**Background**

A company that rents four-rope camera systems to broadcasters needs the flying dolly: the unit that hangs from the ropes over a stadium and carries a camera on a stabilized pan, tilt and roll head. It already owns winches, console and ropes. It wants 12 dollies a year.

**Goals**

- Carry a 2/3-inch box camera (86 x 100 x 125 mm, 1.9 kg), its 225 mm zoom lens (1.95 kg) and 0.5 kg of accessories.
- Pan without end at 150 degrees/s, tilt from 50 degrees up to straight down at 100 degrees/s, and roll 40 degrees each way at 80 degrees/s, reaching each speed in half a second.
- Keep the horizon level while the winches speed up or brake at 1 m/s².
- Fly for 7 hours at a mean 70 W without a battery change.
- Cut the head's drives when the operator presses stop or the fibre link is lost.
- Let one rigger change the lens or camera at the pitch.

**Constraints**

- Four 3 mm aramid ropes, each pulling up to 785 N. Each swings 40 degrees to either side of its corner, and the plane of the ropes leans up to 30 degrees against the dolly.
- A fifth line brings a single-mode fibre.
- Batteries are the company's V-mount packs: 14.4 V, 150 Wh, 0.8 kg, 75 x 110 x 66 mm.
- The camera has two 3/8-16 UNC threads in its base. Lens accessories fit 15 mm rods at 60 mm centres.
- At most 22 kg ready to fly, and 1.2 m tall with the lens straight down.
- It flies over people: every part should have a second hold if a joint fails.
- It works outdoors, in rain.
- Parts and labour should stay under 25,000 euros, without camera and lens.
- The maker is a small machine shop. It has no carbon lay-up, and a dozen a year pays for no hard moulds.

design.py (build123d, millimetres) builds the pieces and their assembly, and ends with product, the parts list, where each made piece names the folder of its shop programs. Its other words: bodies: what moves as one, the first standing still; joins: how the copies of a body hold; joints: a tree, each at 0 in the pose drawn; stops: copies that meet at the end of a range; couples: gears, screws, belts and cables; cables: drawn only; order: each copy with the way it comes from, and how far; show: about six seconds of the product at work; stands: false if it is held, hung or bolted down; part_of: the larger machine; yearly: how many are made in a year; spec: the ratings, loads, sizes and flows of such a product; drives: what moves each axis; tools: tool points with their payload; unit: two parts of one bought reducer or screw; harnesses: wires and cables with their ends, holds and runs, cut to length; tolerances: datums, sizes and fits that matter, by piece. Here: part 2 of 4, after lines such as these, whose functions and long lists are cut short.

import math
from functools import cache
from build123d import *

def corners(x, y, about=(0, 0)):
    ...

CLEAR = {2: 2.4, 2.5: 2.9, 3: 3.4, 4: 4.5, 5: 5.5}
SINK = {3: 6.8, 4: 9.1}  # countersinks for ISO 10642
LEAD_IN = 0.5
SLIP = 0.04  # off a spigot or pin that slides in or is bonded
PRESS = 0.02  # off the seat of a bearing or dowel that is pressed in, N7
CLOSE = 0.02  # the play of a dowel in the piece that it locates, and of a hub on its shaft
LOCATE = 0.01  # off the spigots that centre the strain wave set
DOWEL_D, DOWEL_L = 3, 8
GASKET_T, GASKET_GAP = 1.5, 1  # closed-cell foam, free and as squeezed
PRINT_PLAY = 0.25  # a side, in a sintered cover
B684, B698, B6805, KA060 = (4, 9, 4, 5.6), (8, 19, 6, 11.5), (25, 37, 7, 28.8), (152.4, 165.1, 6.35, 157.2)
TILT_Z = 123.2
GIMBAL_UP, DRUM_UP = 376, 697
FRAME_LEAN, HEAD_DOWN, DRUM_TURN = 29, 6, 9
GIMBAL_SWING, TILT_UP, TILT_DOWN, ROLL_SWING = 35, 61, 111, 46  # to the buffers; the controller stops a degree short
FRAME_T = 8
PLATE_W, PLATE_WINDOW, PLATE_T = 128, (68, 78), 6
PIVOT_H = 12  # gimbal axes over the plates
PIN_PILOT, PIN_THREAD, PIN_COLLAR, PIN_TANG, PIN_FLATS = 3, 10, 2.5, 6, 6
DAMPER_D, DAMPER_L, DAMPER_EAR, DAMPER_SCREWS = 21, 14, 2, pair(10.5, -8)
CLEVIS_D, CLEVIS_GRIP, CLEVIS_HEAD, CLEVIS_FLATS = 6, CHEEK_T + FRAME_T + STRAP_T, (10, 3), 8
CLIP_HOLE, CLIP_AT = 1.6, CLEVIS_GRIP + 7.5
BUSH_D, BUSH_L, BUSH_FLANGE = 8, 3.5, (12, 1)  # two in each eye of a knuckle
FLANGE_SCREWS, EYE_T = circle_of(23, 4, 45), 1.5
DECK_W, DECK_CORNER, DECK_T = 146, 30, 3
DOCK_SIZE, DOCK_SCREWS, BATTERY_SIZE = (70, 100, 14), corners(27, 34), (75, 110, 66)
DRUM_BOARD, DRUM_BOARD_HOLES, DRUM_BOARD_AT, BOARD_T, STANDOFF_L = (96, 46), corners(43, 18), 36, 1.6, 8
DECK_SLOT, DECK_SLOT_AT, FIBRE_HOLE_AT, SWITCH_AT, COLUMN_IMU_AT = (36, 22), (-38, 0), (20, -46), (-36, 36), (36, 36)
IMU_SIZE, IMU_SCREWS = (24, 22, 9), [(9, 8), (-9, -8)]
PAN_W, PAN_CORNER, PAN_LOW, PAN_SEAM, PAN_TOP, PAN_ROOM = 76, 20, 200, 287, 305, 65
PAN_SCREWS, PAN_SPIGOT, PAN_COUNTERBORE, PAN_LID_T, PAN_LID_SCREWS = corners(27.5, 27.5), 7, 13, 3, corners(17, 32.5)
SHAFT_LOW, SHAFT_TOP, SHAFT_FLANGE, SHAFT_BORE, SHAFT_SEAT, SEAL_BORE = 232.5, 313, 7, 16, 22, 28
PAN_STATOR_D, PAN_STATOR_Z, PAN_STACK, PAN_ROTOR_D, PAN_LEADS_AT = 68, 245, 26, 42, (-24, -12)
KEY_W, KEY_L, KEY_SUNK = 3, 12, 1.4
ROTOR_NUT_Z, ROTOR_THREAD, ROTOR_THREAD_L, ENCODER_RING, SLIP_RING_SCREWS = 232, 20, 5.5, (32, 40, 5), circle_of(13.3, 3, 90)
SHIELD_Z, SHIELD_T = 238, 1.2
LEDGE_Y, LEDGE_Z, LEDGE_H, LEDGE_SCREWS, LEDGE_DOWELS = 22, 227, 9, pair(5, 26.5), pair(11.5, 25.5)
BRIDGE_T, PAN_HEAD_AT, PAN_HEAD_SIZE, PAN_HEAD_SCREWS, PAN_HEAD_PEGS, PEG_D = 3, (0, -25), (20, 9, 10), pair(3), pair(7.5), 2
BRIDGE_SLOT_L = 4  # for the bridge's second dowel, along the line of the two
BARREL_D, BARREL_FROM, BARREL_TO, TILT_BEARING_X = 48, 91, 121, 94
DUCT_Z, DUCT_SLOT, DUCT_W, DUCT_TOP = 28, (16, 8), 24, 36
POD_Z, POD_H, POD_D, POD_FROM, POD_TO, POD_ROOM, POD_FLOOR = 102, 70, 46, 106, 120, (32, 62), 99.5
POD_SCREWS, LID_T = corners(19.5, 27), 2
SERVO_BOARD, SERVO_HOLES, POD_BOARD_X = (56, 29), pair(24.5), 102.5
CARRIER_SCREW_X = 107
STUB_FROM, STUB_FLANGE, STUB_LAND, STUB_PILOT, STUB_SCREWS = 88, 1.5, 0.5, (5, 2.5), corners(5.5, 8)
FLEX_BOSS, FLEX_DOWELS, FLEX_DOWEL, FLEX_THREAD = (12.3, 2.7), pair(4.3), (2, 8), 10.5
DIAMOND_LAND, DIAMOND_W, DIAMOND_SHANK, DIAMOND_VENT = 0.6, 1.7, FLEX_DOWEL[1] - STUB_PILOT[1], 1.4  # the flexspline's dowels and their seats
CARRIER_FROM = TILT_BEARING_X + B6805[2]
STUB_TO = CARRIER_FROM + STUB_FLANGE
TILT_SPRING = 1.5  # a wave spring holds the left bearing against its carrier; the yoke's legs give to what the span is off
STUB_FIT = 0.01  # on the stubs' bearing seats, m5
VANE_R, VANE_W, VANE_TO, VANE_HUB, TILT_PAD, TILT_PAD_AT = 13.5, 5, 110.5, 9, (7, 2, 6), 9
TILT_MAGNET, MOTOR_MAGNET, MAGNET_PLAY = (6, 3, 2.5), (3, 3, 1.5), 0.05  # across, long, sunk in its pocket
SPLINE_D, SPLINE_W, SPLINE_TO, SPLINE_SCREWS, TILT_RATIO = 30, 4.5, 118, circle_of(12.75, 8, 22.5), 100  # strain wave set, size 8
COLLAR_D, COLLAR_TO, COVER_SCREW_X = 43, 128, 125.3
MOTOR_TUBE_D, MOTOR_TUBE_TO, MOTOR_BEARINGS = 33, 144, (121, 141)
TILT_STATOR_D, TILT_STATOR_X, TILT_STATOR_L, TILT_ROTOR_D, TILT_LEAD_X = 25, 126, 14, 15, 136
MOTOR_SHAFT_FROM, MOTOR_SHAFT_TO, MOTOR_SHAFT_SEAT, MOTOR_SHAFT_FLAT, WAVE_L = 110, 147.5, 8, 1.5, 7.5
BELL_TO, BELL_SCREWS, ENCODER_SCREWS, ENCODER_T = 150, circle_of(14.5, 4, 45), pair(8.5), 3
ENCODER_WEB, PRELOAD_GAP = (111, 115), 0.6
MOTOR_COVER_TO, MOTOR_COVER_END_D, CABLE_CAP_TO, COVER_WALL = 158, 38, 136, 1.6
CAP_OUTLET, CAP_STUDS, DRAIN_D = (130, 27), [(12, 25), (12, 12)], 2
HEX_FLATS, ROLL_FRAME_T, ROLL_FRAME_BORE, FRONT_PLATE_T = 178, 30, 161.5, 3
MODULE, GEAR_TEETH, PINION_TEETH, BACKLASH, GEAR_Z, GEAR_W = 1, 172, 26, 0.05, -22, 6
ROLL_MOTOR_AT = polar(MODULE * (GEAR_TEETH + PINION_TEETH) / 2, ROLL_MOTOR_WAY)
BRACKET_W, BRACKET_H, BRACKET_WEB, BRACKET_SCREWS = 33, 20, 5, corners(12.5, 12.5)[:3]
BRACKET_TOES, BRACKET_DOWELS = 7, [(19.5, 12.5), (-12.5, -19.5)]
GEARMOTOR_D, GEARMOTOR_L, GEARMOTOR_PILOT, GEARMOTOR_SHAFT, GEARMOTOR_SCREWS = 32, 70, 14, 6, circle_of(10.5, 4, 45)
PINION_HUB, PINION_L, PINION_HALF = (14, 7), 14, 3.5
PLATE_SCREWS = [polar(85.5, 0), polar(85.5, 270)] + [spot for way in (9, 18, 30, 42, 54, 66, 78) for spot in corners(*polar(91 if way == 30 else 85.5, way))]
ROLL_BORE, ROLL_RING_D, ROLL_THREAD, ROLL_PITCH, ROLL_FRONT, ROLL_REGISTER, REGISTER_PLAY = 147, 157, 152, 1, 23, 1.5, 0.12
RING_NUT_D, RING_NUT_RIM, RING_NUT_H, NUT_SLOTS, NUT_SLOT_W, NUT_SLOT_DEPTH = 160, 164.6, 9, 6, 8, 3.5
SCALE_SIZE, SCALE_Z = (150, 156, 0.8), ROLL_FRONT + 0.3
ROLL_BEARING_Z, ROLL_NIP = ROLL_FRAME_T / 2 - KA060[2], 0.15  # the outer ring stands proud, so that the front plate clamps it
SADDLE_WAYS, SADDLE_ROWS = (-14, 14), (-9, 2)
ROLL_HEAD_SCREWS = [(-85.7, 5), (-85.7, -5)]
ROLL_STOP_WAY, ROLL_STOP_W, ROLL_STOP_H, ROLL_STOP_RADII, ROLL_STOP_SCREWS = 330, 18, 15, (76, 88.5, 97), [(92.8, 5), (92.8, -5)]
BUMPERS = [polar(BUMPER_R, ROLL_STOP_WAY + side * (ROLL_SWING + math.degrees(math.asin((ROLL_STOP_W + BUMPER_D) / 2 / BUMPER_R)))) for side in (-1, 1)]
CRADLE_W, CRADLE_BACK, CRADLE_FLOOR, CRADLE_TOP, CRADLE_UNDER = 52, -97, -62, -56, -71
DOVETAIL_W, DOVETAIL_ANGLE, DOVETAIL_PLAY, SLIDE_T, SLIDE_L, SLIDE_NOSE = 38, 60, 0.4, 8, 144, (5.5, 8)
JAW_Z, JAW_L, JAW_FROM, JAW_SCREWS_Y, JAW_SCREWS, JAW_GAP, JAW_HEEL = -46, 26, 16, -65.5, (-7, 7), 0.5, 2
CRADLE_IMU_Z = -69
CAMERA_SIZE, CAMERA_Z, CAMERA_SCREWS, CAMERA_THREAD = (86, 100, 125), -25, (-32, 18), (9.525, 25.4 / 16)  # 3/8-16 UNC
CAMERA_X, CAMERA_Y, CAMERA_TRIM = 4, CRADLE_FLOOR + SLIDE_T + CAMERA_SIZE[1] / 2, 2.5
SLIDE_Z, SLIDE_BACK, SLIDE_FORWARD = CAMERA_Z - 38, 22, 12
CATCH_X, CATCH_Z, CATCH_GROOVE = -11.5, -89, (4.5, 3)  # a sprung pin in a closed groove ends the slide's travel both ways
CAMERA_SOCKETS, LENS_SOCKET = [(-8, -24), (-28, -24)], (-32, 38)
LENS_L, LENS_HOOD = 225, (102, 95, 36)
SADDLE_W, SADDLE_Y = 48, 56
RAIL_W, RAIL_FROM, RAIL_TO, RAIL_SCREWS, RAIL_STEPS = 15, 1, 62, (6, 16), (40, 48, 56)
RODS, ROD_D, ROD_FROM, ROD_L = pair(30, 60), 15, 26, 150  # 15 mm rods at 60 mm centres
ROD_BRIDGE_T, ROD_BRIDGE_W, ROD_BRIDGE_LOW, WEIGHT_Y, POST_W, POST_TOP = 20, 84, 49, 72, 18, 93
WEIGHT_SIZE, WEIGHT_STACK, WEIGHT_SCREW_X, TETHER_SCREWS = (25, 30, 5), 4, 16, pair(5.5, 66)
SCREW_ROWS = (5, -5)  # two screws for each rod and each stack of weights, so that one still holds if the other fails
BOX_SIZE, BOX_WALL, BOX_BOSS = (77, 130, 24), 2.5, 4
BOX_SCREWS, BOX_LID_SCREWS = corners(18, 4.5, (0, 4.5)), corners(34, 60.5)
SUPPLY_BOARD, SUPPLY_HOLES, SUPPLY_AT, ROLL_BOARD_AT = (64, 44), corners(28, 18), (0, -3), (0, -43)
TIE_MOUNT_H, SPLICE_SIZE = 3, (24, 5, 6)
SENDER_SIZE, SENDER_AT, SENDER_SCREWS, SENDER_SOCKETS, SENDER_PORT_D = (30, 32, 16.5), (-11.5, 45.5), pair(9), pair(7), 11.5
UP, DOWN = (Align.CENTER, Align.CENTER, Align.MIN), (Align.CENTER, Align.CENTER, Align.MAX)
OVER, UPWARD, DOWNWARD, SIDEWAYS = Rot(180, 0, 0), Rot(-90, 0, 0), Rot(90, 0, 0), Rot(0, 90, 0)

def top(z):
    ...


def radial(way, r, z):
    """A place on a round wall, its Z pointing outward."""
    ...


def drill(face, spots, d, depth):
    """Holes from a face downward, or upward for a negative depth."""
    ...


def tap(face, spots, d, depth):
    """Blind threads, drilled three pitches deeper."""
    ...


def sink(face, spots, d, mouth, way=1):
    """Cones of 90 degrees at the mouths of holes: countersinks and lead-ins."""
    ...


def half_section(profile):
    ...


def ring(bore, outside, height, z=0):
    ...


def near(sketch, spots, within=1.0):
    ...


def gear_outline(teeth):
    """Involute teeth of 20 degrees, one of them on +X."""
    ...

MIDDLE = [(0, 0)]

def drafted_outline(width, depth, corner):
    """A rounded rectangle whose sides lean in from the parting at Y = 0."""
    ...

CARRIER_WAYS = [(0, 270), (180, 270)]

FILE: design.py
def make_pan_shield():
    """A cup of magnetic steel under the stator, between its end turns and the read head."""
    bore, wall, r, height = ENCODER_RING[1] / 2 + 0.5, PAN_ROOM / 2, (PAN_STATOR_D - SLIP) / 2, PAN_STATOR_Z - SHIELD_Z
    with BuildPart() as part:
        revolve(half_section([(bore, 0), (r - 0.3, 0), (r, 0.3), (r, height), (wall, height), (wall, SHIELD_T), (bore, SHIELD_T)]), Axis.Z)
        drill(top(SHIELD_T), [PAN_LEADS_AT], 8, SHIELD_T)
    return part.part


def make_sensor_bridge():
    """Carries the pan read head, with a window for a feeler gauge; its slot passes the slip ring's leads and drives its rotor by two flats."""
    with BuildPart() as part:
        with BuildSketch():
            with Locations((4, 0)):
                Rectangle(40, PAN_ROOM)
            Circle(PAN_ROOM / 2 - 1, mode=Mode.INTERSECT)
            SlotCenterPoint((-16, 0), (2, 0), 7.4, mode=Mode.SUBTRACT)
            with Locations((0, 1 - ENCODER_RING[1] / 2)):
                SlotOverall(12, 4, mode=Mode.SUBTRACT)
            # One dowel places the bridge by a hole, the other clocks it by a slot
            with Locations(LEDGE_DOWELS[1]):
                SlotOverall(BRIDGE_SLOT_L, DOWEL_D + CLOSE, mode=Mode.SUBTRACT)
        extrude(amount=-BRIDGE_T)
        drill(top(0), LEDGE_SCREWS, CLEAR[3], BRIDGE_T)
        drill(top(0), LEDGE_DOWELS[:1], DOWEL_D + CLOSE, BRIDGE_T)
        drill(Pos(*PAN_HEAD_AT), PAN_HEAD_SCREWS, CLEAR[2], BRIDGE_T)
        drill(Pos(*PAN_HEAD_AT), PAN_HEAD_PEGS, PEG_D + CLOSE, BRIDGE_T)
    return part.part


def make_pan_lid():
    with BuildPart() as part:
        extrude(drafted_outline(PAN_W, PAN_W, PAN_CORNER), PAN_LID_T, dir=(0, 0, 1))
        drill(top(PAN_LID_T), PAN_LID_SCREWS, CLEAR[3], PAN_LID_T)
        sink(top(PAN_LID_T), PAN_LID_SCREWS, CLEAR[3], SINK[3])
        drill(top(PAN_LID_T), [(0, LEDGE_Y)], DRAIN_D, PAN_LID_T)
    return part.part


def make_pod_lid():
    with BuildPart() as part:
        with BuildSketch():
            RectangleRounded(POD_D, POD_H - 1, 5)
        extrude(amount=LID_T)
        drill(top(LID_T), POD_SCREWS, CLEAR[2.5], LID_T)
    return part.part


def make_pod_gasket():
    with BuildPart() as part:
        with BuildSketch():
            RectangleRounded(POD_D, POD_H - 1, 5)
            RectangleRounded(*POD_ROOM, 3, mode=Mode.SUBTRACT)
        extrude(amount=GASKET_T)
        drill(top(GASKET_T), POD_SCREWS, CLEAR[2.5], GASKET_T)
    return part.part


# ---------------------------------------------------------------- tilt joint

def stub(shoulder, *beyond):
    """A bearing seat from the roll frame to a flange, and what is turned beyond it."""
    r, rim, face = (B6805[0] + STUB_FIT) / 2, B6805[3] / 2 - 0.2, shoulder + STUB_FLANGE
    revolve(half_section([(0, 0), (r - 0.3, 0), (r, 0.3), (r, shoulder), (rim, shoulder), (rim, face), *beyond]), Axis.Z)


def stub_holes(face):
    drill(top(face), STUB_SCREWS, 3.2, face)
    sink(top(face), STUB_SCREWS, 3.2, SINK[3])


def make_drive_stub():
    """A raised land takes the flexspline by its boss, and leaves its diaphragm free; the pilot centres it, and two diamond pins drive it."""
    face, land, pilot = STUB_TO - STUB_FROM, FLEX_BOSS[0] / 2 - 0.15, (STUB_PILOT[0] - LOCATE) / 2
    seat = face + STUB_LAND
    tip = seat + STUB_PILOT[1]
    with BuildPart() as part:
        stub(face - STUB_FLANGE, (land, face), (land, seat), (pilot, seat), (pilot, tip - 0.3), (pilot - 0.3, tip), (0, tip))
        stub_holes(face)
        tap(top(tip), MIDDLE, 3, FLEX_THREAD)
        drill(top(seat), FLEX_DOWELS, FLEX_DOWEL[0], DIAMOND_SHANK)  # each pin is pressed down to a step, and lies under the screw's washer
        drill(top(seat), FLEX_DOWELS, DIAMOND_VENT, seat)
    return part.part


VANE_FROM = STUB_TO + TILT_SPRING
CARRIER_RECESS = STUB_FLANGE + 0.5  # room for the stub's flange to turn in


def make_encoder_stub():
    """Its vane, toward the lens, is the tilt stop; a pocket centres the magnet."""
    face, vane, hub, pocket = VANE_FROM - STUB_FROM, VANE_TO - STUB_FROM, VANE_HUB / 2, (TILT_MAGNET[0] + MAGNET_PLAY) / 2
    tip = vane + TILT_MAGNET[2]
    with BuildSketch() as kept:
        Circle(hub)
        Rectangle(2 * VANE_R, VANE_W, align=(Align.MIN, Align.CENTER))
        fillet(near(kept, MIDDLE, VANE_HUB), 1.7)
    with BuildPart() as part:
        stub(face - STUB_FLANGE, (VANE_R, face), (VANE_R, vane), (hub - 0.2, vane), (hub - 0.2, tip), (pocket, tip), (pocket, vane), (0, vane))
        with BuildSketch(top(face)):
            Circle(VANE_R + 2)
            add(kept.sketch, mode=Mode.SUBTRACT)
        extrude(amount=tip, mode=Mode.SUBTRACT)
        stub_holes(face)
    return part.part


def carrier_outside(start, play):
    """The sleeve that lies in a barrel, and the collar for the cover; Z = 0 at the right bearing's outer face."""
    r, face, end = (B6805[1] - play) / 2, BARREL_TO + 0.2 - CARRIER_FROM, COLLAR_TO - CARRIER_FROM
    return [(SPLINE_D / 2, start + 1), (SPLINE_D / 2 + 1, start), (r - LEAD_IN, start), (r, start + LEAD_IN), (r, face), (COLLAR_D / 2, face), (COLLAR_D / 2, end - LEAD_IN), (COLLAR_D / 2 - LEAD_IN, end)]


def carrier_holes(ways):
    for way in ways:
        tap(radial(way, B6805[1] / 2 + 1, CARRIER_SCREW_X - CARRIER_FROM), MIDDLE, 3, 6.5)
    for way in (0, 180):
        tap(radial(way, COLLAR_D / 2, COVER_SCREW_X - CARRIER_FROM), MIDDLE, 2.5, 4.3)


def make_motor_carrier():
    web, seat, stator, end = (x - CARRIER_FROM for x in (SPLINE_TO, MOTOR_BEARINGS[0], TILT_STATOR_X, MOTOR_TUBE_TO))
    r, b = TILT_STATOR_D / 2, B684[1] / 2
    with BuildPart() as part:
        revolve(half_section([*carrier_outside(0, LOCATE), (MOTOR_TUBE_D / 2, COLLAR_TO - CARRIER_FROM), (MOTOR_TUBE_D / 2, end), (r + 0.3, end), (r, end - 0.3), (r, stator), (r - 1.5, stator),
                              (r - 1.5, stator - 1), (b + 0.3, stator - 1), (b, stator - 1.3), (b, seat), (3.75, seat), (3.75, web), (SPLINE_D / 2, web)]), Axis.Z)
        carrier_holes(CARRIER_WAYS[0])
        tap(top(web), SPLINE_SCREWS, 2, -4.2)
        tap(top(end), BELL_SCREWS, 2, 5)
        drill(radial(90, MOTOR_TUBE_D / 2 + 1, TILT_LEAD_X - CARRIER_FROM), MIDDLE, 7, 7)
    return part.part


def make_encoder_carrier():
    """Its nose takes the wave spring's push from the bearing's outer ring; the stub's vane swings in its pocket, from wall to wall."""
    inner, outer, end = (x - CARRIER_FROM for x in (*ENCODER_WEB, COLLAR_TO))
    rib, bore, wall = TILT_SPRING + CARRIER_RECESS, VANE_HUB / 2 + 0.5, VANE_W / 2 + TILT_PAD[1]
    with BuildPart() as part:
        revolve(half_section([*carrier_outside(TILT_SPRING, SLIP), (14, end), (13, end - 1), (13, outer), (bore, outer), (bore, rib), (SPLINE_D / 2, rib)]), Axis.Z)
        with BuildSketch(top(rib)) as pocket:
            Circle(SPLINE_D / 2 - 0.2)
            with Locations(Rot(0, 0, TILT_UP) * Pos(0, wall), Rot(0, 0, 180 - TILT_DOWN) * Pos(0, wall)):
                Rectangle(2 * SPLINE_D, SPLINE_D, align=(Align.CENTER, Align.MIN), mode=Mode.SUBTRACT)
            fillet([v for v in pocket.vertices() if abs(v.Y) > VANE_HUB], 1.7)
        extrude(amount=inner - rib, mode=Mode.SUBTRACT)
        carrier_holes(CARRIER_WAYS[1])
        drill(top(outer), ENCODER_SCREWS, 2, outer)
    return part.part


def make_end_bell():
    face, end, r, b = MOTOR_TUBE_TO - MOTOR_BEARINGS[1], BELL_TO - MOTOR_BEARINGS[1], (TILT_STATOR_D - SLIP) / 2, B684[1] / 2
    seat = B684[2] + PRELOAD_GAP
    with BuildPart() as part:
        revolve(half_section([(b + 0.3, 0), (r - 0.3, 0), (r, 0.3), (r, face), (MOTOR_TUBE_D / 2, face), (MOTOR_TUBE_D / 2, end), (3.75, end), (3.75, seat), (b, seat), (b, 0.3)]), Axis.Z)
        drill(top(end), BELL_SCREWS, 2.2, end - face)
        drill(top(end), ENCODER_SCREWS, 2, end)
    return part.part


def make_motor_shaft():
    front, rear, end = (x - MOTOR_SHAFT_FROM for x in (MOTOR_BEARINGS[0] + B684[2], MOTOR_BEARINGS[1], MOTOR_SHAFT_TO))
    r, step, seat = B684[0] / 2, B684[3] / 2 - 0.1, (MOTOR_SHAFT_SEAT - SLIP) / 2
    with BuildPart() as part:
        revolve(half_section([(0, 0), (r - 0.3, 0), (r, 0.3), (r, front), (step, front), (step, front + 1), (seat, front + 2), (seat, rear - 2), (step, rear - 1), (step, rear),
                              (r, rear), (r, end - 0.2), (r - 0.2, end), (0, end)]), Axis.Z)
        drill(top(end), MIDDLE, MOTOR_MAGNET[0] + MAGNET_PLAY, MOTOR_MAGNET[2])
        with Locations((0, MOTOR_SHAFT_FLAT, 0)):
            Box(2 * r, r, WAVE_L, align=(Align.CENTER, Align.MIN, Align.MIN), mode=Mode.SUBTRACT)
    return part.part


COVER_SCREWS = [radial(way, BARREL_D / 2, COVER_SCREW_X - BARREL_TO) for way in (0, 180)]
COVER_DRAIN = radial(270, BARREL_D / 2, COLLAR_TO - BARREL_TO + DRAIN_D)


def barrel_face(inset=0):
    """The end of a barrel with its cable duct."""
    with BuildSketch() as outline:
        Circle(BARREL_D / 2 - inset)
        RectangleRounded(DUCT_W - 2 * inset, DUCT_TOP - inset, 7 - inset, align=(Align.CENTER, Align.MIN))
    return outline.sketch


def make_cover_gasket():
    with BuildPart() as part:
        with BuildSketch():
            add(barrel_face())
            Circle(COLLAR_D / 2 + 0.1, mode=Mode.SUBTRACT)
            with Locations((0, DUCT_Z)):
                SlotOverall(*DUCT_SLOT, mode=Mode.SUBTRACT)
        extrude(amount=GASKET_T)
    return part.part


def motor_cover_body(wall):
    """A tapered can with a cable ridge that runs out along its top; with a wall, the room in it."""
    length, seat = MOTOR_COVER_TO - BARREL_TO - wall, COLLAR_TO - BARREL_TO + 0.5
    r = COLLAR_D / 2 + PRINT_PLAY if wall else BARREL_D / 2
    with BuildPart() as part:
        revolve(half_section([(0, 0), (r, 0), (r, seat), (MOTOR_COVER_END_D / 2 - wall, length), (0, length)]), Axis.Z)
        if not wall:
            fillet(part.edges().group_by(Axis.Z)[-1], 1.5)
        for z, width, high in ((0, DUCT_W, DUCT_TOP), (11, 22, 30.5), (22, 18, 25), (34.5 - wall, 13, 21.5)):
            with BuildSketch(top(z)):
                RectangleRounded(width - 2 * wall, high - wall, 0.3 * width - wall / 2, align=(Align.CENTER, Align.MIN))
        loft()
    return part.part


def make_motor_cover():
    with BuildPart() as part:
        add(motor_cover_body(0))
        add(motor_cover_body(COVER_WALL), mode=Mode.SUBTRACT)
        split(bisect_by=top(GASKET_GAP))
        drill(COVER_DRAIN, MIDDLE, DRAIN_D, 4)
        for place in COVER_SCREWS:
            drill(place, MIDDLE, CLEAR[2.5], 4)
    return part.part


CAP_GROMMET = Pos(BARREL_D / 2, CAP_OUTLET[1], CAP_OUTLET[0] - BARREL_TO) * Rot(0, 90, 0)


def make_cable_cap():
    """Round below and square at the top front, where the head's cables leave it."""
    length, r = CABLE_CAP_TO - BARREL_TO, BARREL_D / 2
    with BuildPart() as part:
        for wall, depth, mode in ((0, length, Mode.ADD), (r - COLLAR_D / 2 - PRINT_PLAY, length - COVER_WALL, Mode.SUBTRACT)):
            with BuildSketch() as outline:
                Rectangle(2 * (r - wall), DUCT_TOP - wall, align=(Align.CENTER, Align.MIN))
                fillet(near(outline, [(wall - r, DUCT_TOP - wall)]), 18 - wall)
                fillet(near(outline, [(r - wall, DUCT_TOP - wall)]), 3 - wall)
                Circle(r - wall)
            extrude(amount=depth, mode=mode)
            if not wall:
                fillet(part.edges().group_by(Axis.Z)[-1], 1)
        with BuildSketch():  # a back wall, which lies on the gasket
            add(outline.sketch)
            add(barrel_face(wall), mode=Mode.SUBTRACT)
        extrude(amount=GASKET_GAP + COVER_WALL)
        split(bisect_by=top(GASKET_GAP))
        with Locations(*[(x, y, length) for x, y in CAP_STUDS]):
            Cone(2.8, 1.8, 2, align=UP)
        drill(CAP_GROMMET, MIDDLE, 7.5, 3)
        drill(COVER_DRAIN, MIDDLE, DRAIN_D, 4)
        for place in COVER_SCREWS:
            drill(place, MIDDLE, CLEAR[2.5], 4)
    return part.part


# ---------------------------------------------------------------- roll joint

def roll_outline():
    """A hexagon, flat at the foot, with a square corner for the motor."""
    half = HEX_FLATS / 2
    with BuildSketch() as outline:
        RegularPolygon(half, 6, major_radius=False, rotation=30)
        with Locations((-half, 0)):
            Rectangle(half, round(ROLL_MOTOR_AT[1] + BRACKET_W / 2), align=(Align.MIN, Align.MIN))
        with Locations((0, -half)):
            Rectangle(HEX_FLATS, half, align=(Align.CENTER, Align.MAX), mode=Mode.SUBTRACT)
        nook = [(v.X, v.Y) for v in outline.vertices() if -half / 2 < v.X < -1 and v.Y > 0]
        fillet([v for v in outline.vertices() if (v.X, v.Y) not in nook], 3)
        fillet(near(outline, nook), 10)
        Circle(ROLL_FRAME_BORE / 2, mode=Mode.SUBTRACT)
    return outline.sketch


ROLL_STOP = Rot(0, 0, ROLL_STOP_WAY) * Pos(0, 0, -ROLL_FRAME_T / 2) * OVER


def make_roll_frame():
    front, half = ROLL_FRAME_T / 2 - ROLL_NIP, HEX_FLATS / 2
    with BuildPart() as part:
        extrude(Pos(0, 0, front) * roll_outline(), ROLL_FRAME_T - ROLL_NIP, dir=(0, 0, -1))
        drill(top(front), MIDDLE, KA060[1], front - ROLL_BEARING_Z)
        sink(top(front), MIDDLE, KA060[1], KA060[1] + 0.6)
        tap(top(front), PLATE_SCREWS, 3, 6)
        drill(Pos(*ROLL_MOTOR_AT, front), BRACKET_SCREWS, CLEAR[3], ROLL_FRAME_T)
        drill(Pos(*ROLL_MOTOR_AT, front), BRACKET_DOWELS, DOWEL_D + CLOSE, ROLL_FRAME_T)
        tap(ROLL_STOP, ROLL_STOP_SCREWS, 3, 11)
        for way in (0, 180):
            drill(radial(way, half, 0), MIDDLE, B6805[0] + SLIP, half - STUB_FROM)
            drill(radial(way, half, 0), STUB_SCREWS, 3, 10)
        drill(Plane.XZ.offset(half), [(x, -y) for x, y in BOX_SCREWS], 3, 13)
    return part.part


def make_front_plate():
    with BuildPart() as part:
        extrude(roll_outline(), FRONT_PLATE_T, dir=(0, 0, 1))
        drill(top(FRONT_PLATE_T), PLATE_SCREWS, 3.2, FRONT_PLATE_T)
        drill(Pos(*ROLL_MOTOR_AT), BRACKET_SCREWS, 3.2, -FRONT_PLATE_T)
        drill(top(FRONT_PLATE_T), ROLL_HEAD_SCREWS, 2, FRONT_PLATE_T)
    return part.part


def saddle_places(way, r):
    return [radial(way + turn, r, z) for turn in SADDLE_WAYS for z in SADDLE_ROWS]


RING_HOLES = saddle_places(270, ROLL_RING_D / 2) + saddle_places(90, ROLL_RING_D / 2)


def roll_ring_section(gear_r):
    bore, body, seat, thread, relief = ROLL_BORE / 2, ROLL_RING_D / 2, KA060[0] / 2, ROLL_THREAD / 2, ROLL_FRAME_T / 2 + ROLL_REGISTER
    return [(bore + LEAD_IN, GEAR_Z), (gear_r, GEAR_Z), (gear_r, GEAR_Z + GEAR_W), (body, GEAR_Z + GEAR_W), (body, ROLL_BEARING_Z), (seat, ROLL_BEARING_Z), (seat, relief),
            (thread - 0.7, relief), (thread - 0.7, relief + 2), (thread, relief + 2), (thread, ROLL_FRONT - 0.7), (thread - 0.7, ROLL_FRONT), (bore, ROLL_FRONT), (bore, GEAR_Z + LEAD_IN)]


def make_roll_ring():
    rim = Face(gear_outline(GEAR_TEETH).outer_wire(), [Wire.make_circle(ROLL_RING_D / 2 + 1)])
    with BuildPart() as part:
        revolve(half_section(roll_ring_section(ROLL_RING_D / 2 + 3)), Axis.Z)
        for place in RING_HOLES:
            drill(place * Pos(0, 0, 1), MIDDLE, CLEAR[4], 7)
            sink(place * Pos(0, 0, 0.5), MIDDLE, CLEAR[4], SINK[4] + 1)
        add(Solid.extrude(Pos(0, 0, GEAR_Z) * rim, (0, 0, GEAR_W)))
        drill(top(GEAR_Z), BUMPERS, 4, -GEAR_W)
    return part.part


ROLL_STOP_UNDER = 1 - GEAR_Z - ROLL_FRAME_T / 2


def make_roll_stop():
    """Built about the roll axis: its foot stands on the frame's back, and its nose reaches in behind the gear."""
    nose, foot, heel = ROLL_STOP_RADII
    with BuildPart() as part:
        extrude(half_section([(foot, 0), (heel, 0), (heel, ROLL_STOP_H), (nose, ROLL_STOP_H), (nose, ROLL_STOP_UNDER), (foot, ROLL_STOP_UNDER)]), ROLL_STOP_W / 2, both=True)
        drill(top(ROLL_STOP_H), ROLL_STOP_SCREWS, CLEAR[3], ROLL_STOP_H)
    return part.part


NUT_THREAD = (ROLL_REGISTER + 0.5, SCALE_Z - ROLL_FRAME_T / 2)


def make_ring_nut():
    """A plain register centres it on the ring, and a recess centres the scale on it; square slots take a socket."""
    (start, floor), rim = NUT_THREAD, FRONT_PLATE_T + 0.4
    register, nose, recess = (KA060[0] + REGISTER_PLAY) / 2, ROLL_RING_D / 2, (SCALE_SIZE[1] + SLIP) / 2
    with BuildPart() as part:
        revolve(half_section([(register, 0), (nose, 0), (nose, 1), (RING_NUT_D / 2, 1), (RING_NUT_D / 2, rim), (RING_NUT_RIM / 2, rim), (RING_NUT_RIM / 2, RING_NUT_H), (recess, RING_NUT_H),
                              (recess, floor), (ROLL_THREAD / 2, floor), (ROLL_THREAD / 2, start), (register, start)]), Axis.Z)
        with BuildSketch():
            with PolarLocations(RING_NUT_RIM / 2, NUT_SLOTS, 30):
                RectangleRounded(2 * NUT_SLOT_DEPTH, NUT_SLOT_W, 1.2)
        extrude(amount=RING_NUT_H, mode=Mode.SUBTRACT)
    return part.part


def make_motor_bracket():
    """The gearmotor's face lies on Z = 0; two dowels set the centre distance of the gears."""
    axis = -Vector(ROLL_MOTOR_AT)
    with BuildPart() as part:
        with BuildSketch():
            with Locations((BRACKET_TOES / 2, -BRACKET_TOES / 2)):
                RectangleRounded(BRACKET_W + BRACKET_TOES, BRACKET_W + BRACKET_TOES, 3)
            with Locations(axis):
                Circle(ROLL_FRAME_BORE / 2, mode=Mode.SUBTRACT)
        extrude(amount=BRACKET_H)
        with BuildSketch(top(BRACKET_WEB)):
            Circle(MODULE * PINION_TEETH / 2 + 2)
            with Locations(axis):
                Circle(MODULE * GEAR_TEETH / 2 + 3)
        extrude(amount=BRACKET_H, mode=Mode.SUBTRACT)
        drill(top(BRACKET_H), BRACKET_SCREWS, 3, BRACKET_H)
        drill(top(BRACKET_H), BRACKET_DOWELS, DOWEL_D - PRESS, BRACKET_H)
        drill(top(BRACKET_WEB), MIDDLE, GEARMOTOR_PILOT, BRACKET_WEB)
        drill(top(BRACKET_WEB), GEARMOTOR_SCREWS, CLEAR[3], BRACKET_WEB)
        sink(top(BRACKET_WEB), GEARMOTOR_SCREWS, CLEAR[3], SINK[3])
    return part.part


# ---------------------------------------------------------------- cradle and rods

def dovetail():
    """The section of the slide and of its groove."""
    half = DOVETAIL_W / 2
    narrow = half - SLIDE_T / math.tan(math.radians(DOVETAIL_ANGLE))
    with BuildSketch() as outline:
        Polygon((-half, 0), (half, 0), (narrow, SLIDE_T), (-narrow, SLIDE_T), align=None)
    return outline.sketch


CRADLE_IMU = Pos(0, CRADLE_UNDER, CRADLE_IMU_Z) * Rot(90, 0, 0)
CATCH = Pos(CATCH_X, CRADLE_UNDER, CATCH_Z) * DOWNWARD
JAW_HOLES = [(JAW_SCREWS_Y, JAW_Z + z) for z in JAW_SCREWS]


def make_cradle():
    """Built about the roll axis."""
    length = ROLL_FRONT - CRADLE_BACK
    with BuildPart() as part:
        with BuildSketch(top(CRADLE_BACK)):
            Circle(ROLL_BORE / 2)
            with Locations((0, CRADLE_TOP)):
                Rectangle(CRADLE_W, ROLL_BORE, align=(Align.CENTER, Align.MAX), mode=Mode.INTERSECT)
        extrude(amount=length)
        with Locations((0, CRADLE_UNDER, GEAR_Z)):
            Box(2 * CRADLE_W, 10, length, align=(Align.CENTER, Align.MAX, Align.MAX), mode=Mode.SUBTRACT)
        for shift in (0, DOVETAIL_PLAY):
            extrude(Pos(shift, CRADLE_FLOOR, CRADLE_BACK) * dovetail(), length, dir=(0, 0, 1), mode=Mode.SUBTRACT)
        with BuildSketch(Plane.XZ):
            with Locations((JAW_FROM, JAW_Z)):
                RectangleRounded(CRADLE_W, JAW_L + 7, 3.2, align=(Align.MIN, Align.CENTER))
        extrude(amount=ROLL_BORE, mode=Mode.SUBTRACT)
        tap(Plane.YZ.offset(JAW_FROM), JAW_HOLES, 4, 11)
        tap(CRADLE_IMU, IMU_SCREWS, 2.5, 5)
        drill(CATCH, MIDDLE, 8, CRADLE_FLOOR - CRADLE_UNDER)
        for place in saddle_places(270, ROLL_BORE / 2):
            drill(place, MIDDLE, 4, 10.5)
    return part.part


JAW_TO = CRADLE_W / 2 + 2


def make_clamp_jaw():
    """Two screws draw it against the slide; a rib along its foot is its heel on the cradle, at 60 MPa."""
    face, heel = JAW_FROM + JAW_GAP, CRADLE_UNDER + JAW_HEEL
    with BuildPart() as part:
        with BuildSketch(top(JAW_Z)):
            Polygon((JAW_FROM, CRADLE_UNDER), (JAW_TO, CRADLE_UNDER), (JAW_TO, CRADLE_TOP), (face, CRADLE_TOP), (face, heel), (JAW_FROM, heel), align=None)
            with Locations((0, CRADLE_FLOOR)):
                add(dovetail(), mode=Mode.SUBTRACT)
        extrude(amount=JAW_L / 2, both=True)
        drill(Plane.YZ.offset(JAW_TO), JAW_HOLES, CLEAR[4], JAW_TO)
    return part.part


CAMERA_SCREW_Y = 4.5

def make_camera_slide():
    """Its sole lies on Y = 0, and its nose tapers to find the cradle's groove."""
    half, end, (taper, nose) = DOVETAIL_W / 2 - 0.5, SLIDE_L / 2, SLIDE_NOSE
    with BuildPart() as part:
        extrude(dovetail(), end, both=True)
        extrude(half_section([(-half, -end), (half, -end), (half, end - nose), (half - taper, end), (taper - half, end), (-half, end - nose)]), SLIDE_T, both=True, mode=Mode.INTERSECT)
        for width, depth in ((10, SLIDE_T), (17, CAMERA_SCREW_Y)):
            with BuildSketch(Plane.XZ):
                with Locations(*[(CAMERA_X, z) for z in CAMERA_SCREWS]):
                    SlotCenterToCenter(2 * CAMERA_TRIM, width)
            extrude(amount=-depth, mode=Mode.SUBTRACT)
        with BuildSketch(Plane.XZ):
            with Locations((CATCH_X, CATCH_Z - SLIDE_Z + (SLIDE_BACK - SLIDE_FORWARD) / 2)):
                SlotCenterToCenter(SLIDE_BACK + SLIDE_FORWARD, CATCH_GROOVE[0], rotation=90)
        extrude(amount=-CATCH_GROOVE[1], mode=Mode.SUBTRACT)
    return part.part


def make_saddle():
    """Built about the roll axis."""
    with BuildPart() as part:
        with BuildSketch(top(GEAR_Z + GEAR_W)):
            Circle(ROLL_BORE / 2)
            with Locations((0, SADDLE_Y)):
                Rectangle(SADDLE_W, ROLL_BORE, align=(Align.CENTER, Align.MIN), mode=Mode.INTERSECT)
        extrude(amount=ROLL_FRONT - GEAR_Z - GEAR_W)
        tap(Plane.XZ.offset(-SADDLE_Y), [(0, z) for z in RAIL_SCREWS], 4, 11)
        for place in saddle_places(90, ROLL_BORE / 2):
            tap(place, MIDDLE, 4, 8.2)
    return part.part


def make_trim_rail():
    """A square bar along Z, with a row of threads for the rod bridge."""
    sole = Plane.XZ.offset(RAIL_W / 2)
    with BuildPart() as part:
        Box(RAIL_W, RAIL_W, RAIL_TO - RAIL_FROM, align=UP)
        drill(sole, [(0, z - RAIL_FROM) for z in RAIL_SCREWS], CLEAR[4], RAIL_W)
        drill(sole, [(0, z - RAIL_FROM) for z in RAIL_SCREWS], 8, 4.5)
        drill(sole, [(0, z - RAIL_FROM) for z in RAIL_STEPS], 5, RAIL_W)
    return part.part


def make_rod_bridge():
    """Built about the roll axis."""
    with BuildPart() as part:
        with BuildSketch() as outline:
            with Locations((0, ROD_BRIDGE_LOW)):
                RectangleRounded(ROD_BRIDGE_W, WEIGHT_Y - ROD_BRIDGE_LOW, 8, align=(Align.CENTER, Align.MIN))
                Rectangle(POST_W, POST_TOP - ROD_BRIDGE_LOW, align=(Align.CENTER, Align.MIN))
            with Locations((0, SADDLE_Y)):
                Rectangle(RAIL_W + 0.2, RAIL_W, align=(Align.CENTER, Align.MAX), mode=Mode.SUBTRACT)
        extrude(amount=ROD_BRIDGE_T / 2, both=True)
        drill(top(ROD_BRIDGE_T / 2), RODS, ROD_D + 0.1, ROD_BRIDGE_T)
        sink(top(ROD_BRIDGE_T / 2), RODS, ROD_D, ROD_D + 2 * LEAD_IN)
        drill(Plane.XZ.offset(-POST_TOP), MIDDLE, CLEAR[5], SADDLE_Y - POST_TOP)
        drill(Plane.XZ.offset(-POST_TOP), MIDDLE, 10, -7)
        drill(Plane.XZ.offset(-WEIGHT_Y), corners(WEIGHT_SCREW_X, SCREW_ROWS[0]), 4, ROD_BRIDGE_LOW - WEIGHT_Y)
        tap(top(ROD_BRIDGE_T / 2), TETHER_SCREWS, 3, 7)
        for side in (1, -1):
            drill(Plane.YZ.offset(side * ROD_BRIDGE_W / 2), [(RODS[0][1], z) for z in SCREW_ROWS], 4, side * 8)
    return part.part


def make_rod():
    with BuildPart() as part:
        Cylinder(ROD_D / 2, ROD_L, align=UP)
        chamfer(part.edges().filter_by(GeomType.CIRCLE), 1)
    return part.part


def make_trim_weight():
    """About the middle of its two screws; the long side lies against the bridge's post."""
    with BuildPart() as part:
        with BuildSketch():
            with Locations((POST_W / 2 + 0.2 - WEIGHT_SCREW_X, 0)):
                RectangleRounded(*WEIGHT_SIZE[:2], 2, align=(Align.MIN, Align.CENTER))
        extrude(amount=WEIGHT_SIZE[2])
        drill(top(0), [(0, y) for y in SCREW_ROWS], CLEAR[4], -WEIGHT_SIZE[2])
    return part.part


# ---------------------------------------------------------------- head box and boards

BOX_BOSSES = [(at[0] + x, at[1] + y) for at, holes in ((SUPPLY_AT, SUPPLY_HOLES), (ROLL_BOARD_AT, SERVO_HOLES), (SENDER_AT, SENDER_SCREWS)) for x, y in holes]
BOX_PORT_Z = -16
SIDE_PORTS = [Pos(-BOX_SIZE[0] / 2, y, BOX_PORT_Z) * Rot(0, -90, 0) for y in (-48, -34, -8, 8)]
REAR_PORTS = [Pos(x, BOX_SIZE[1] / 2, BOX_PORT_Z) * Rot(-90, 0, 0) for x in (10, 22)]
SENDER_PORTS = Pos(SENDER_AT[0], BOX_SIZE[1] / 2, -BOX_WALL - BOX_BOSS - SENDER_SIZE[2] / 2) * UPWARD


def box_room():
    width, length, _ = BOX_SIZE
    with BuildSketch() as room:
        Rectangle(width - 2 * BOX_WALL, length - 2 * BOX_WALL)
        with Locations(*corners(width / 2, length / 2)):
            Rectangle(18, 18, mode=Mode.SUBTRACT)
        fillet(room.vertices(), 3.2)
    return room.sketch


def make_head_box():
    """Z = 0 lies against the roll frame; it opens downward."""
    width, length, height = BOX_SIZE
    with BuildPart() as part:
        with BuildSketch():
            RectangleRounded(width, length, 3)
        extrude(amount=-height)
        extrude(Pos(0, 0, -BOX_WALL) * box_room(), height, dir=(0, 0, -1), mode=Mode.SUBTRACT)
        with Locations(*[(x, y, -BOX_WALL) for x, y in BOX_BOSSES]):
            Cylinder(2.6, BOX_BOSS, align=DOWN)
        tap(top(-BOX_WALL - BOX_BOSS), BOX_BOSSES, 2.5, -4.2)
        drill(top(0), BOX_SCREWS, CLEAR[3], BOX_WALL)
        tap(top(-height), BOX_LID_SCREWS, 2.5, -7)
        for place in SIDE_PORTS + REAR_PORTS:
            drill(place, MIDDLE, 7.5, BOX_WALL)
        drill(SENDER_PORTS, SENDER_SOCKETS, SENDER_PORT_D, BOX_WALL)
    return part.part


def make_box_lid():
    with BuildPart() as part:
        with BuildSketch():
            RectangleRounded(*BOX_SIZE[:2], 3)
        extrude(amount=LID_T)
        drill(top(LID_T), BOX_LID_SCREWS, CLEAR[2.5], LID_T)
        drill(top(LID_T), [(0, BOX_WALL + DRAIN_D - BOX_SIZE[1] / 2)], DRAIN_D, LID_T)
    return part.part


def make_box_gasket():
    with BuildPart() as part:
        with BuildSketch():
            RectangleRounded(*BOX_SIZE[:2], 3)
            add(box_room(), mode=Mode.SUBTRACT)
        extrude(amount=GASKET_T)
        drill(top(GASKET_T), BOX_LID_SCREWS, CLEAR[2.5], GASKET_T)
    return part.part


def make_sender_gasket():
    with BuildPart() as part:
        Box(SENDER_SIZE[0], SENDER_SIZE[2], GASKET_T, align=UP)
        drill(top(GASKET_T), SENDER_SOCKETS, SENDER_PORT_D, GASKET_T)
    return part.part


def bare_board(size, holes, d):
    with BuildPart() as part:
        with BuildSketch():
            RectangleRounded(*size, 2)
        extrude(amount=BOARD_T)
        drill(top(BOARD_T), holes, d, BOARD_T)
    return part.part


def make_power_board():
    return bare_board(DRUM_BOARD, DRUM_BOARD_HOLES, 3.2)


def make_control_board():
    return bare_board(DRUM_BOARD, DRUM_BOARD_HOLES, 3.2)


def make_servo_board():
    return bare_board(SERVO_BOARD, SERVO_HOLES, 2.7)


def make_supply_board():
    return bare_board(SUPPLY_BOARD, SUPPLY_HOLES, 2.7)


# ---------------------------------------------------------------- bought parts

SCREW_HEADS = {"ISO4762": {2: (3.8, 2, 1.5), 2.5: (4.5, 2.5, 2), 3: (5.5, 3, 2.5), 4: (7, 4, 3), 5: (8.5, 5, 4)},
               "ISO7380": {2.5: (4.7, 1.4, 1.5), 3: (5.7, 1.65, 2), 4: (7.6, 2.2, 2.5)},
               "ISO10642": {3: (6.72, 0, 2), 4: (8.96, 0, 2.5)}, "ISO4026": {3: (3, 0, 1.5), 4: (4, 0, 2)}}  # head, its height, key


@cache
def make_screw(name):
    standard, size = name.split(" M")
    d, length = map(float, size.split("x"))
    head, high, key = SCREW_HEADS[standard][d]
    r, rim = d / 2, head / 2
    crown = {"ISO4762": [(r, 0), (rim, 0), (rim, 0.9 * high), (0.9 * rim, high)],
             "ISO7380": [(r, 0), (rim, 0), (rim, 0.15 * high), (0.91 * rim, 0.4 * high), (0.45 * rim, high)],
             "ISO10642": [(r, r - rim), (rim, 0)], "ISO4026": [(r, 0)]}[standard]
    with BuildPart() as part:
        revolve(half_section([(0, -length), (0.76 * r, -length), (r, 0.12 * d - length), *crown, (0, high)]), Axis.Z)
        with BuildSketch(top(high)):
            RegularPolygon(key / 2, 6, major_radius=False)
        extrude(amount=-0.45 * d, mode=Mode.SUBTRACT)
    return part.part


@cache
def make_lock_nut(d):
    flats, hexagon, height = {4: (7, 3.2, 5), 5: (8, 4.7, 6.2)}[d]
    with BuildPart() as part:
        with BuildSketch():
            RegularPolygon(flats / 2, 6, major_radius=False)
        extrude(amount=hexagon)
        Cylinder(0.45 * flats, height, align=UP)
        drill(top(height), MIDDLE, d, height)
    return part.part


@cache
def make_round(*profile):
    """A bought part that is round, from its half section."""
    with BuildPart() as part:
        revolve(half_section(profile), Axis.Z)
    return part.part


def make_sleeve(bore, outside, height):
    return make_round((bore / 2, 0), (outside / 2, 0), (outside / 2, height), (bore / 2, height))


def make_inner_ring(bearing):
    return make_sleeve(bearing[0], bearing[3], bearing[2])


def make_outer_ring(bearing):
    return make_sleeve(bearing[3] + 0.1, bearing[1], bearing[2])


@cache
def make_dowel(d, length):
    r, tip = d / 2, d / 10
    return make_round((0, 0), (r - tip, 0), (r, tip), (r, length - tip), (r - tip, length), (0, length))


def make_flexspline_dowel():
    """A diamond pin with a pressed shank and a sliding head: its lands, toward +Y and -Y, carry the torque, and toward the pilot it is relieved."""
    (d, length), land = FLEX_DOWEL, DIAMOND_LAND / 2
    edge = math.sqrt((d / 2) ** 2 - land ** 2)
    with BuildPart() as part:
        add(make_dowel(d - LOCATE, length))
        with BuildSketch(top(length)):
            Polygon((land, -edge), (d, -edge), (d, edge), (land, edge), (DIAMOND_W / 2, 0), align=None)
            mirror(about=Plane.YZ)
        extrude(amount=length - DIAMOND_SHANK, dir=(0, 0, -1), mode=Mode.SUBTRACT)
        add(make_dowel(d + LOCATE, DIAMOND_SHANK))
    return part.part


def make_pad(width, length, height):
    with BuildPart() as part:
        Box(width, length, height, align=UP)
    return part.part


def make_knuckle_bush():
    """Its flange lies on Z = 0."""
    bore, r, (flange, high), deep = (CLEVIS_D + CLOSE) / 2, BUSH_D / 2, BUSH_FLANGE, BUSH_L - BUSH_FLANGE[1]
    return make_round((bore, -deep), (r - 0.3, -deep), (r, 0.3 - deep), (r, 0), (flange / 2, 0), (flange / 2, high), (bore, high))


def make_safety_clip():
    # One leg lies along Y through the pin; the hook that closes the loop is left out
    loop = (Pos(2.7, -2.5) * SlotOverall(16, 5.4, rotation=90)).wire()
    with BuildPart() as part:
        with BuildSketch(Plane(loop @ 0, z_dir=loop % 0)):
            Circle(CLIP_HOLE / 2 - 0.1)
        sweep(path=loop)
    return part.part


def make_wire_eye():
    """A swaged terminal: the wire leaves its barrel along X."""
    with BuildPart() as part:
        Cylinder(5, EYE_T, align=UP)
        with Locations(Pos(4.5, 0, 2) * SIDEWAYS):
            Cylinder(1.8, 9, align=UP)
        drill(top(EYE_T), MIDDLE, 5.3, EYE_T)
    return part.part


def make_slot_grommet():
    """Lines the slot of the upper deck, whose underside lies on Z = 0."""
    with BuildPart() as part:
        for more, start, height, mode in ((3, -1, 1, Mode.ADD), (0, 0, DECK_T, Mode.ADD), (3, DECK_T, 1, Mode.ADD), (-2, -1, DECK_T + 2, Mode.SUBTRACT)):
            with BuildSketch(top(start)):
                SlotOverall(DECK_SLOT[0] + more, DECK_SLOT[1] + more)
            extrude(amount=height, mode=mode)
    return part.part


FIBRE_SOCKET_ENDS = (8, -12)


def make_fibre_socket():
    """Its flange bears on Z = 0, and its pigtail leaves the far end."""
    mouth, tail = FIBRE_SOCKET_ENDS
    with BuildPart() as part:
        revolve(half_section([(0, tail), (6, tail), (6, 0), (8, 0), (8, 3), (7, 3), (7, mouth), (0, mouth)]), Axis.Z)
        with Locations((0, 0, mouth)):
            Box(6.2, 9.2, 10, align=DOWN, mode=Mode.SUBTRACT)
    return part.part


def make_rotor_key():
    with BuildPart() as part:
        with BuildSketch():
            SlotOverall(KEY_L, KEY_W)
        extrude(amount=KEY_W)
    return part.part


def make_pan_rotor():
    with BuildPart() as part:
        ring(SHAFT_SEAT, PAN_ROTOR_D, PAN_STACK)
        Box(KEY_W + CLOSE, SHAFT_SEAT / 2 - KEY_SUNK + KEY_W + 0.2, PAN_STACK, align=(Align.CENTER, Align.MIN, Align.MIN), mode=Mode.SUBTRACT)
    return part.part


def make_pan_read_head():
    with BuildPart() as part:
        add(make_module(PAN_HEAD_SIZE, PAN_HEAD_SCREWS, 2, 5))
        with Locations(*PAN_HEAD_PEGS):
            Cylinder(PEG_D / 2, 2, align=DOWN)
    return part.part


def make_slip_ring_case():
    with BuildPart() as part:
        revolve(half_section([(4.5, -2), (15.5, -2), (15.5, 0), (SHAFT_BORE / 2 - 0.03, 0), (SHAFT_BORE / 2 - 0.03, 42), (0, 42), (0, 36), (4.5, 36)]), Axis.Z)
        drill(top(0), SLIP_RING_SCREWS, CLEAR[2], 2)
    return part.part


def make_damper_case():
    with BuildPart() as part:
        with BuildSketch():
            with Locations((0, DAMPER_SCREWS[0][1])):
                SlotCenterToCenter(2 * DAMPER_SCREWS[0][0], 7)
        extrude(amount=DAMPER_EAR)
        Cylinder(DAMPER_D / 2, DAMPER_L, align=UP)
        chamfer(part.edges().group_by(Axis.Z)[-1], 1)
        drill(top(0), MIDDLE, 16, 2 - DAMPER_L)
        drill(top(0), DAMPER_SCREWS, 2.7, -DAMPER_EAR)
    return part.part


def make_damper_rotor():
    with BuildPart() as part:
        with BuildSketch(top(PIN_COLLAR + 0.5)):
            Circle(7.95)
            Rectangle(B698[0] + 0.1, PIN_FLATS + 0.05, mode=Mode.SUBTRACT)
        extrude(amount=DAMPER_L - PIN_COLLAR - 2.6)
    return part.part


def v_wedge(play):
    """The V-mount wedge behind a battery, or with play the dock's pocket, which is open at the top."""
    with BuildPart() as part:
        for y, half in ((-18, 8), (14, 14)) + (((DOCK_SIZE[1] / 2 + 1, 21),) if play else ()):
            with BuildSketch(Plane.XZ.offset(-y)):
                Polygon((-half - play, 0), (-half - play - 3, -5 - play), (half + play + 3, -5 - play), (half + play, 0), align=None)
        loft(ruled=True)
    return part.part


def make_dock():
    depth = DOCK_SIZE[2]
    with BuildPart() as part:
        with BuildSketch():
            RectangleRounded(*DOCK_SIZE[:2], 5)
        extrude(amount=depth)
        add(Pos(0, 0, depth) * v_wedge(0.05), mode=Mode.SUBTRACT)
        with BuildSketch(Plane.YZ):  # the latch over the wedge
            Polygon((14.1, depth - 6), (20, depth - 6), (20, depth - 5.05), (14.1, depth - 4.4), align=None)
        extrude(amount=5, both=True)
        with Locations((0, 10, 0)):
            Box(30, 50, depth - 6.6, align=UP, mode=Mode.SUBTRACT)
        drill(top(depth), DOCK_SCREWS, CLEAR[3], depth)
        drill(top(depth), DOCK_SCREWS, 6.5, depth - 4)
    return part.part


def make_battery():
    with BuildPart() as part:
        Box(*BATTERY_SIZE, align=UP)
        fillet(part.edges().filter_by(Axis.Z) + part.edges().group_by(Axis.Z)[-1], 7)
        add(v_wedge(0))
    return part.part


def make_module(size, screws, hole, depth, sockets=()):
    """An electronic unit in its case, with its mounting holes from the underside and its sockets."""
    with BuildPart() as part:
        with BuildSketch():
            RectangleRounded(*size[:2], 2)
        extrude(amount=size[2])
        drill(top(0), screws, hole, -depth)
        for place, width, height in sockets:
            with Locations(place):
                Box(width, height, 10, align=DOWN, mode=Mode.SUBTRACT)
    return part.part


def make_slip_ring_rotor():
    with BuildPart() as part:
        Cylinder(4.5, 7, align=DOWN)
        Box(10, 7, 20, mode=Mode.INTERSECT)
        Cylinder(4.45, 38, align=UP)
    return part.part


def make_circular_spline():
    with BuildPart() as part:
        ring(20.5, SPLINE_D, SPLINE_W)
        drill(top(0), SPLINE_SCREWS, 2.2, -SPLINE_W)
    return part.part


def make_flexspline():
    (boss, thick), length = FLEX_BOSS, SPLINE_TO - 0.5 - STUB_TO - STUB_LAND
    with BuildPart() as part:
        revolve(half_section([(STUB_PILOT[0] / 2, 0), (10.2, 0), (10.2, length), (9.8, length), (9.8, 0.4), (boss / 2, 0.4), (boss / 2, thick), (STUB_PILOT[0] / 2, thick)]), Axis.Z)
        drill(top(thick), FLEX_DOWELS, FLEX_DOWEL[0] + LOCATE, thick)
    return part.part


def make_wave_generator():
    bore = (B684[0] + CLOSE) / 2
    with BuildPart() as part:
        revolve(half_section([(bore, 0), (4.5, 0), (4.5, 3.5), (9.75, 3.5), (9.75, WAVE_L), (bore, WAVE_L)]), Axis.Z)
        with Locations((0, MOTOR_SHAFT_FLAT, 0)):
            Box(B684[0], 1, WAVE_L, align=(Align.CENTER, Align.MIN, Align.MIN))
    return part.part


def make_encoder():
    with BuildPart() as part:
        Cylinder(11, ENCODER_T, align=UP)
        drill(top(0), ENCODER_SCREWS, 2.2, -ENCODER_T)
    return part.part


def make_gearmotor():
    r, pilot, bore = GEARMOTOR_D / 2, (GEARMOTOR_PILOT - SLIP) / 2, GEARMOTOR_SHAFT / 2 + 0.05
    with BuildPart() as part:
        revolve(half_section([(0, -GEARMOTOR_L), (r - 2, -GEARMOTOR_L), (r - 1, 1 - GEARMOTOR_L), (r - 1, -27), (r, -27), (r, 0), (pilot, 0), (pilot, 3), (bore, 3), (bore, -12), (0, -12)]), Axis.Z)
        drill(top(0), GEARMOTOR_SCREWS, 3, 7)
    return part.part


PINION_Z = GEAR_Z - 0.5 - PINION_HUB[1] + ROLL_FRAME_T / 2 + BRACKET_H  # over the gearmotor's face


def make_gearmotor_shaft():
    with BuildPart() as part:
        with Locations((0, 0, -11.9)):
            Cylinder(GEARMOTOR_SHAFT / 2, 11.4 + PINION_Z + PINION_L, align=UP)
        with Locations((GEARMOTOR_SHAFT / 2 - 0.5, 0, PINION_Z)):
            Box(2, GEARMOTOR_SHAFT, PINION_L, align=(Align.MIN, Align.CENTER, Align.MIN), mode=Mode.SUBTRACT)
    return part.part


PINION_SCREW = radial(0, GEARMOTOR_SHAFT / 2 - 0.5 + 4, PINION_HUB[1] / 2)
PINION_SPRUNG = math.degrees(2 * BACKLASH / (MODULE * PINION_TEETH))


def make_pinion():
    """The hub and the fixed half of a split pinion."""
    with BuildPart() as part:
        Cylinder(PINION_HUB[0] / 2, PINION_L, align=UP)
        extrude(Pos(0, 0, PINION_HUB[1]) * gear_outline(PINION_TEETH), PINION_HALF, dir=(0, 0, 1))
        drill(top(PINION_L), MIDDLE, GEARMOTOR_SHAFT, PINION_L)
        drill(PINION_SCREW * Pos(0, 0, 1), MIDDLE, 3, 6)
    return part.part


def make_sprung_half():
    # Springs between the halves turn this one against the other flanks of the ring's teeth; they are left out
    with BuildPart() as part:
        extrude(gear_outline(PINION_TEETH), PINION_HALF, dir=(0, 0, 1))
        drill(top(PINION_HALF), MIDDLE, PINION_HUB[0] + CLOSE, PINION_HALF)
    return part.part


def make_slide_catch():
    """An index plunger: its collar bears on Z = 0, its pin stands in the slide's groove, and its knob draws the pin out."""
    body = CRADLE_FLOOR - CRADLE_UNDER - 0.5
    tip = body + CATCH_GROOVE[1]
    return make_round((0, -tip), (2, -tip), (2, -body), (4, -body), (4, 0), (5.5, 0), (5.5, 4), (3.5, 4), (3.5, 9), (6, 11), (6, 14), (5, 15), (0, 15))


ROLL_HEAD_H = 11.6


def make_roll_read_head():
    """Built about the roll axis, its foot on the front plate."""
    over, foot, reach = SCALE_Z + SCALE_SIZE[2] + 0.4 - ROLL_FRAME_T / 2 - FRONT_PLATE_T, RING_NUT_RIM / 2 + 0.6, SCALE_SIZE[0] / 2
    with BuildPart() as part:
        with BuildSketch(Plane.XZ):
            Polygon((-88.5, 0), (-foot, 0), (-foot, over), (-reach, over), (-reach, ROLL_HEAD_H), (-88.5, ROLL_HEAD_H), align=None)
        extrude(amount=9, both=True)
        drill(top(0), ROLL_HEAD_SCREWS, 2.2, -ROLL_HEAD_H)
    return part.part


BAYONET_TURN = 35


def bayonet_sectors(r, turn, arc, floor, height, mode):
    for way in (0, 120, 240):
        revolve(Rot(0, 0, way + turn) * half_section([(20, floor), (r, floor), (r, floor + height), (20, floor + height)]), Axis.Z, arc, mode=mode)


def make_camera():
    """The B4 mount's face lies on Z = 0."""
    width, height, length = CAMERA_SIZE
    with BuildPart() as part:
        with BuildSketch(top(-6)):
            RectangleRounded(width, height, 7)
        extrude(amount=6 - length)
        chamfer(part.edges().group_by(Axis.Z)[0] + part.edges().group_by(Axis.Z)[-1], 2)
        Cylinder(33, 6, align=DOWN)
        drill(top(0), MIDDLE, 42, 10)
        for turn, arc, deep in ((0, 2 * BAYONET_TURN, 2.6), (BAYONET_TURN - 1, BAYONET_TURN, 9)):
            bayonet_sectors(23.2, turn, arc, -8.1, deep, Mode.SUBTRACT)
        with Locations(*[(side * width / 2, 10, -70 - 7 * k) for side in (1, -1) for k in range(7)]):
            Box(3, 44, 3, mode=Mode.SUBTRACT)  # vents
        for z, spots, depth in ((-length, CAMERA_SOCKETS, 10), (-6, [LENS_SOCKET], -10)):
            with BuildSketch(top(z)):
                with Locations(*spots):
                    Circle(5)
                    Circle(3.5, mode=Mode.SUBTRACT)
            extrude(amount=depth, mode=Mode.SUBTRACT)
        drill(Plane.XZ.offset(height / 2), [(0, SLIDE_Z - CAMERA_Z + z) for z in CAMERA_SCREWS], CAMERA_THREAD[0], 12)
    return part.part


def make_camera_screw():
    with BuildPart() as part:
        Cylinder(8, 4, align=UP)
        Cylinder(CAMERA_THREAD[0] / 2, 12.5, align=DOWN)
        with Locations((0, 0, 4)):
            Box(16, 1.6, 3, mode=Mode.SUBTRACT)
    return part.part


LENS_FRONT = LENS_L - 20


def make_lens():
    with BuildPart() as part:
        revolve(half_section([(0, -8), (21, -8), (21, 0), (29, 0), (29, 16), (33, 16), (33, 52), (35, 52), (35, 64), (33, 64), (33, 72), (36, 72), (36, 104), (34, 104), (34, 116),
                              (39, 120), (39, 160), (37, 160), (37, 168), (42, 178), (42, LENS_FRONT), (33, LENS_FRONT), (33, LENS_FRONT - 3), (30, LENS_FRONT - 3),
                              (27, LENS_FRONT - 6), (27, LENS_FRONT - 12), (0, LENS_FRONT - 12)]), Axis.Z)
        bayonet_sectors(23, 0, BAYONET_TURN - 3, -8, 2.5, Mode.ADD)
        with BuildSketch(top(58)) as grip:  # zoom, focus and iris servos
            Polygon((-28, 16), (-50, 16), (-76, -12), (-66, -30), (-44, -48), (-20, -20), align=None)
            fillet([v for v in grip.vertices() if v.X < -30], 7)
        extrude(amount=88, dir=(0, 0, 1))
    return part.part


def make_lens_hood():
    width, height, length = LENS_HOOD
    with BuildPart() as part:
        for z, less, corner in ((0, 5, 30), (length, 0, 19)):
            with BuildSketch(top(z)):
                RectangleRounded(width - 2 * less, height - less, corner)
        loft()
        for z, less, corner in ((length - 9, 6, 26), (length, 3, 17.5)):
            with BuildSketch(top(z)):
                RectangleRounded(width - less, height - less, corner)
        loft(mode=Mode.SUBTRACT)
        seat = LENS_FRONT - LENS_L + length
        revolve(half_section([(0, 0), (42, 0), (42, seat), (37, seat), (41, length - 13), (44, length - 13), (44, length), (0, length)]), Axis.Z, mode=Mode.SUBTRACT)
    return part.part


def make_front_glass():
    with BuildPart() as part:
        Cylinder(27, 11, align=UP)
        with Locations((0, 0, -59.5)):
            Sphere(70, mode=Mode.INTERSECT)
    return part.part


def make_tie_mount():
    """The cable lies along X over its bridge."""
    with BuildPart() as part:
        Box(12, 9, 0.8, align=UP)
        Box(6, 4, TIE_MOUNT_H, align=UP)
        with Locations((0, 0, 0.8)):
            Box(3, 9, 1.2, align=UP, mode=Mode.SUBTRACT)
    return part.part


def make_fibre_splice():
    with BuildPart() as part:
        Box(*SPLICE_SIZE, align=UP)
        fillet(part.edges().filter_by(Axis.X).group_by(Axis.Z)[-1], 2)
    return part.part


def make_grommet():
    """For a hole of 7.5 in a wall of 2.5, whose outside lies on Z = 0."""
    return make_round((1.6, -2), (1.6, 0), (2.6, 1.2), (4.6, 1.2), (4.6, 0), (3.75, 0), (3.75, -2.5), (4.3, -2.5), (4.3, -3.5), (2.6, -3.5))


# ---------------------------------------------------------------- places

def at(place, spots, z=0, turn=Rot()):
    return [place * Pos(x, y, z) * turn for x, y in spots]


def at_each(places, spots, z=0, turn=Rot()):
    return [spot for place in places for spot in at(place, spots, z, turn)]


def lift(place, z):
    return place * Pos(0, 0, z)


MAST = Pos(0, 0, TILT_Z)
HUB = lift(MAST, GIMBAL_UP)
GIMBAL = HUB * Rot(-FRAME_LEAN, 0, 0)
FRAME, PLATE = lift(GIMBAL, -PIVOT_H - FRAME_T), lift(GIMBAL, -PIVOT_H - PLATE_T)
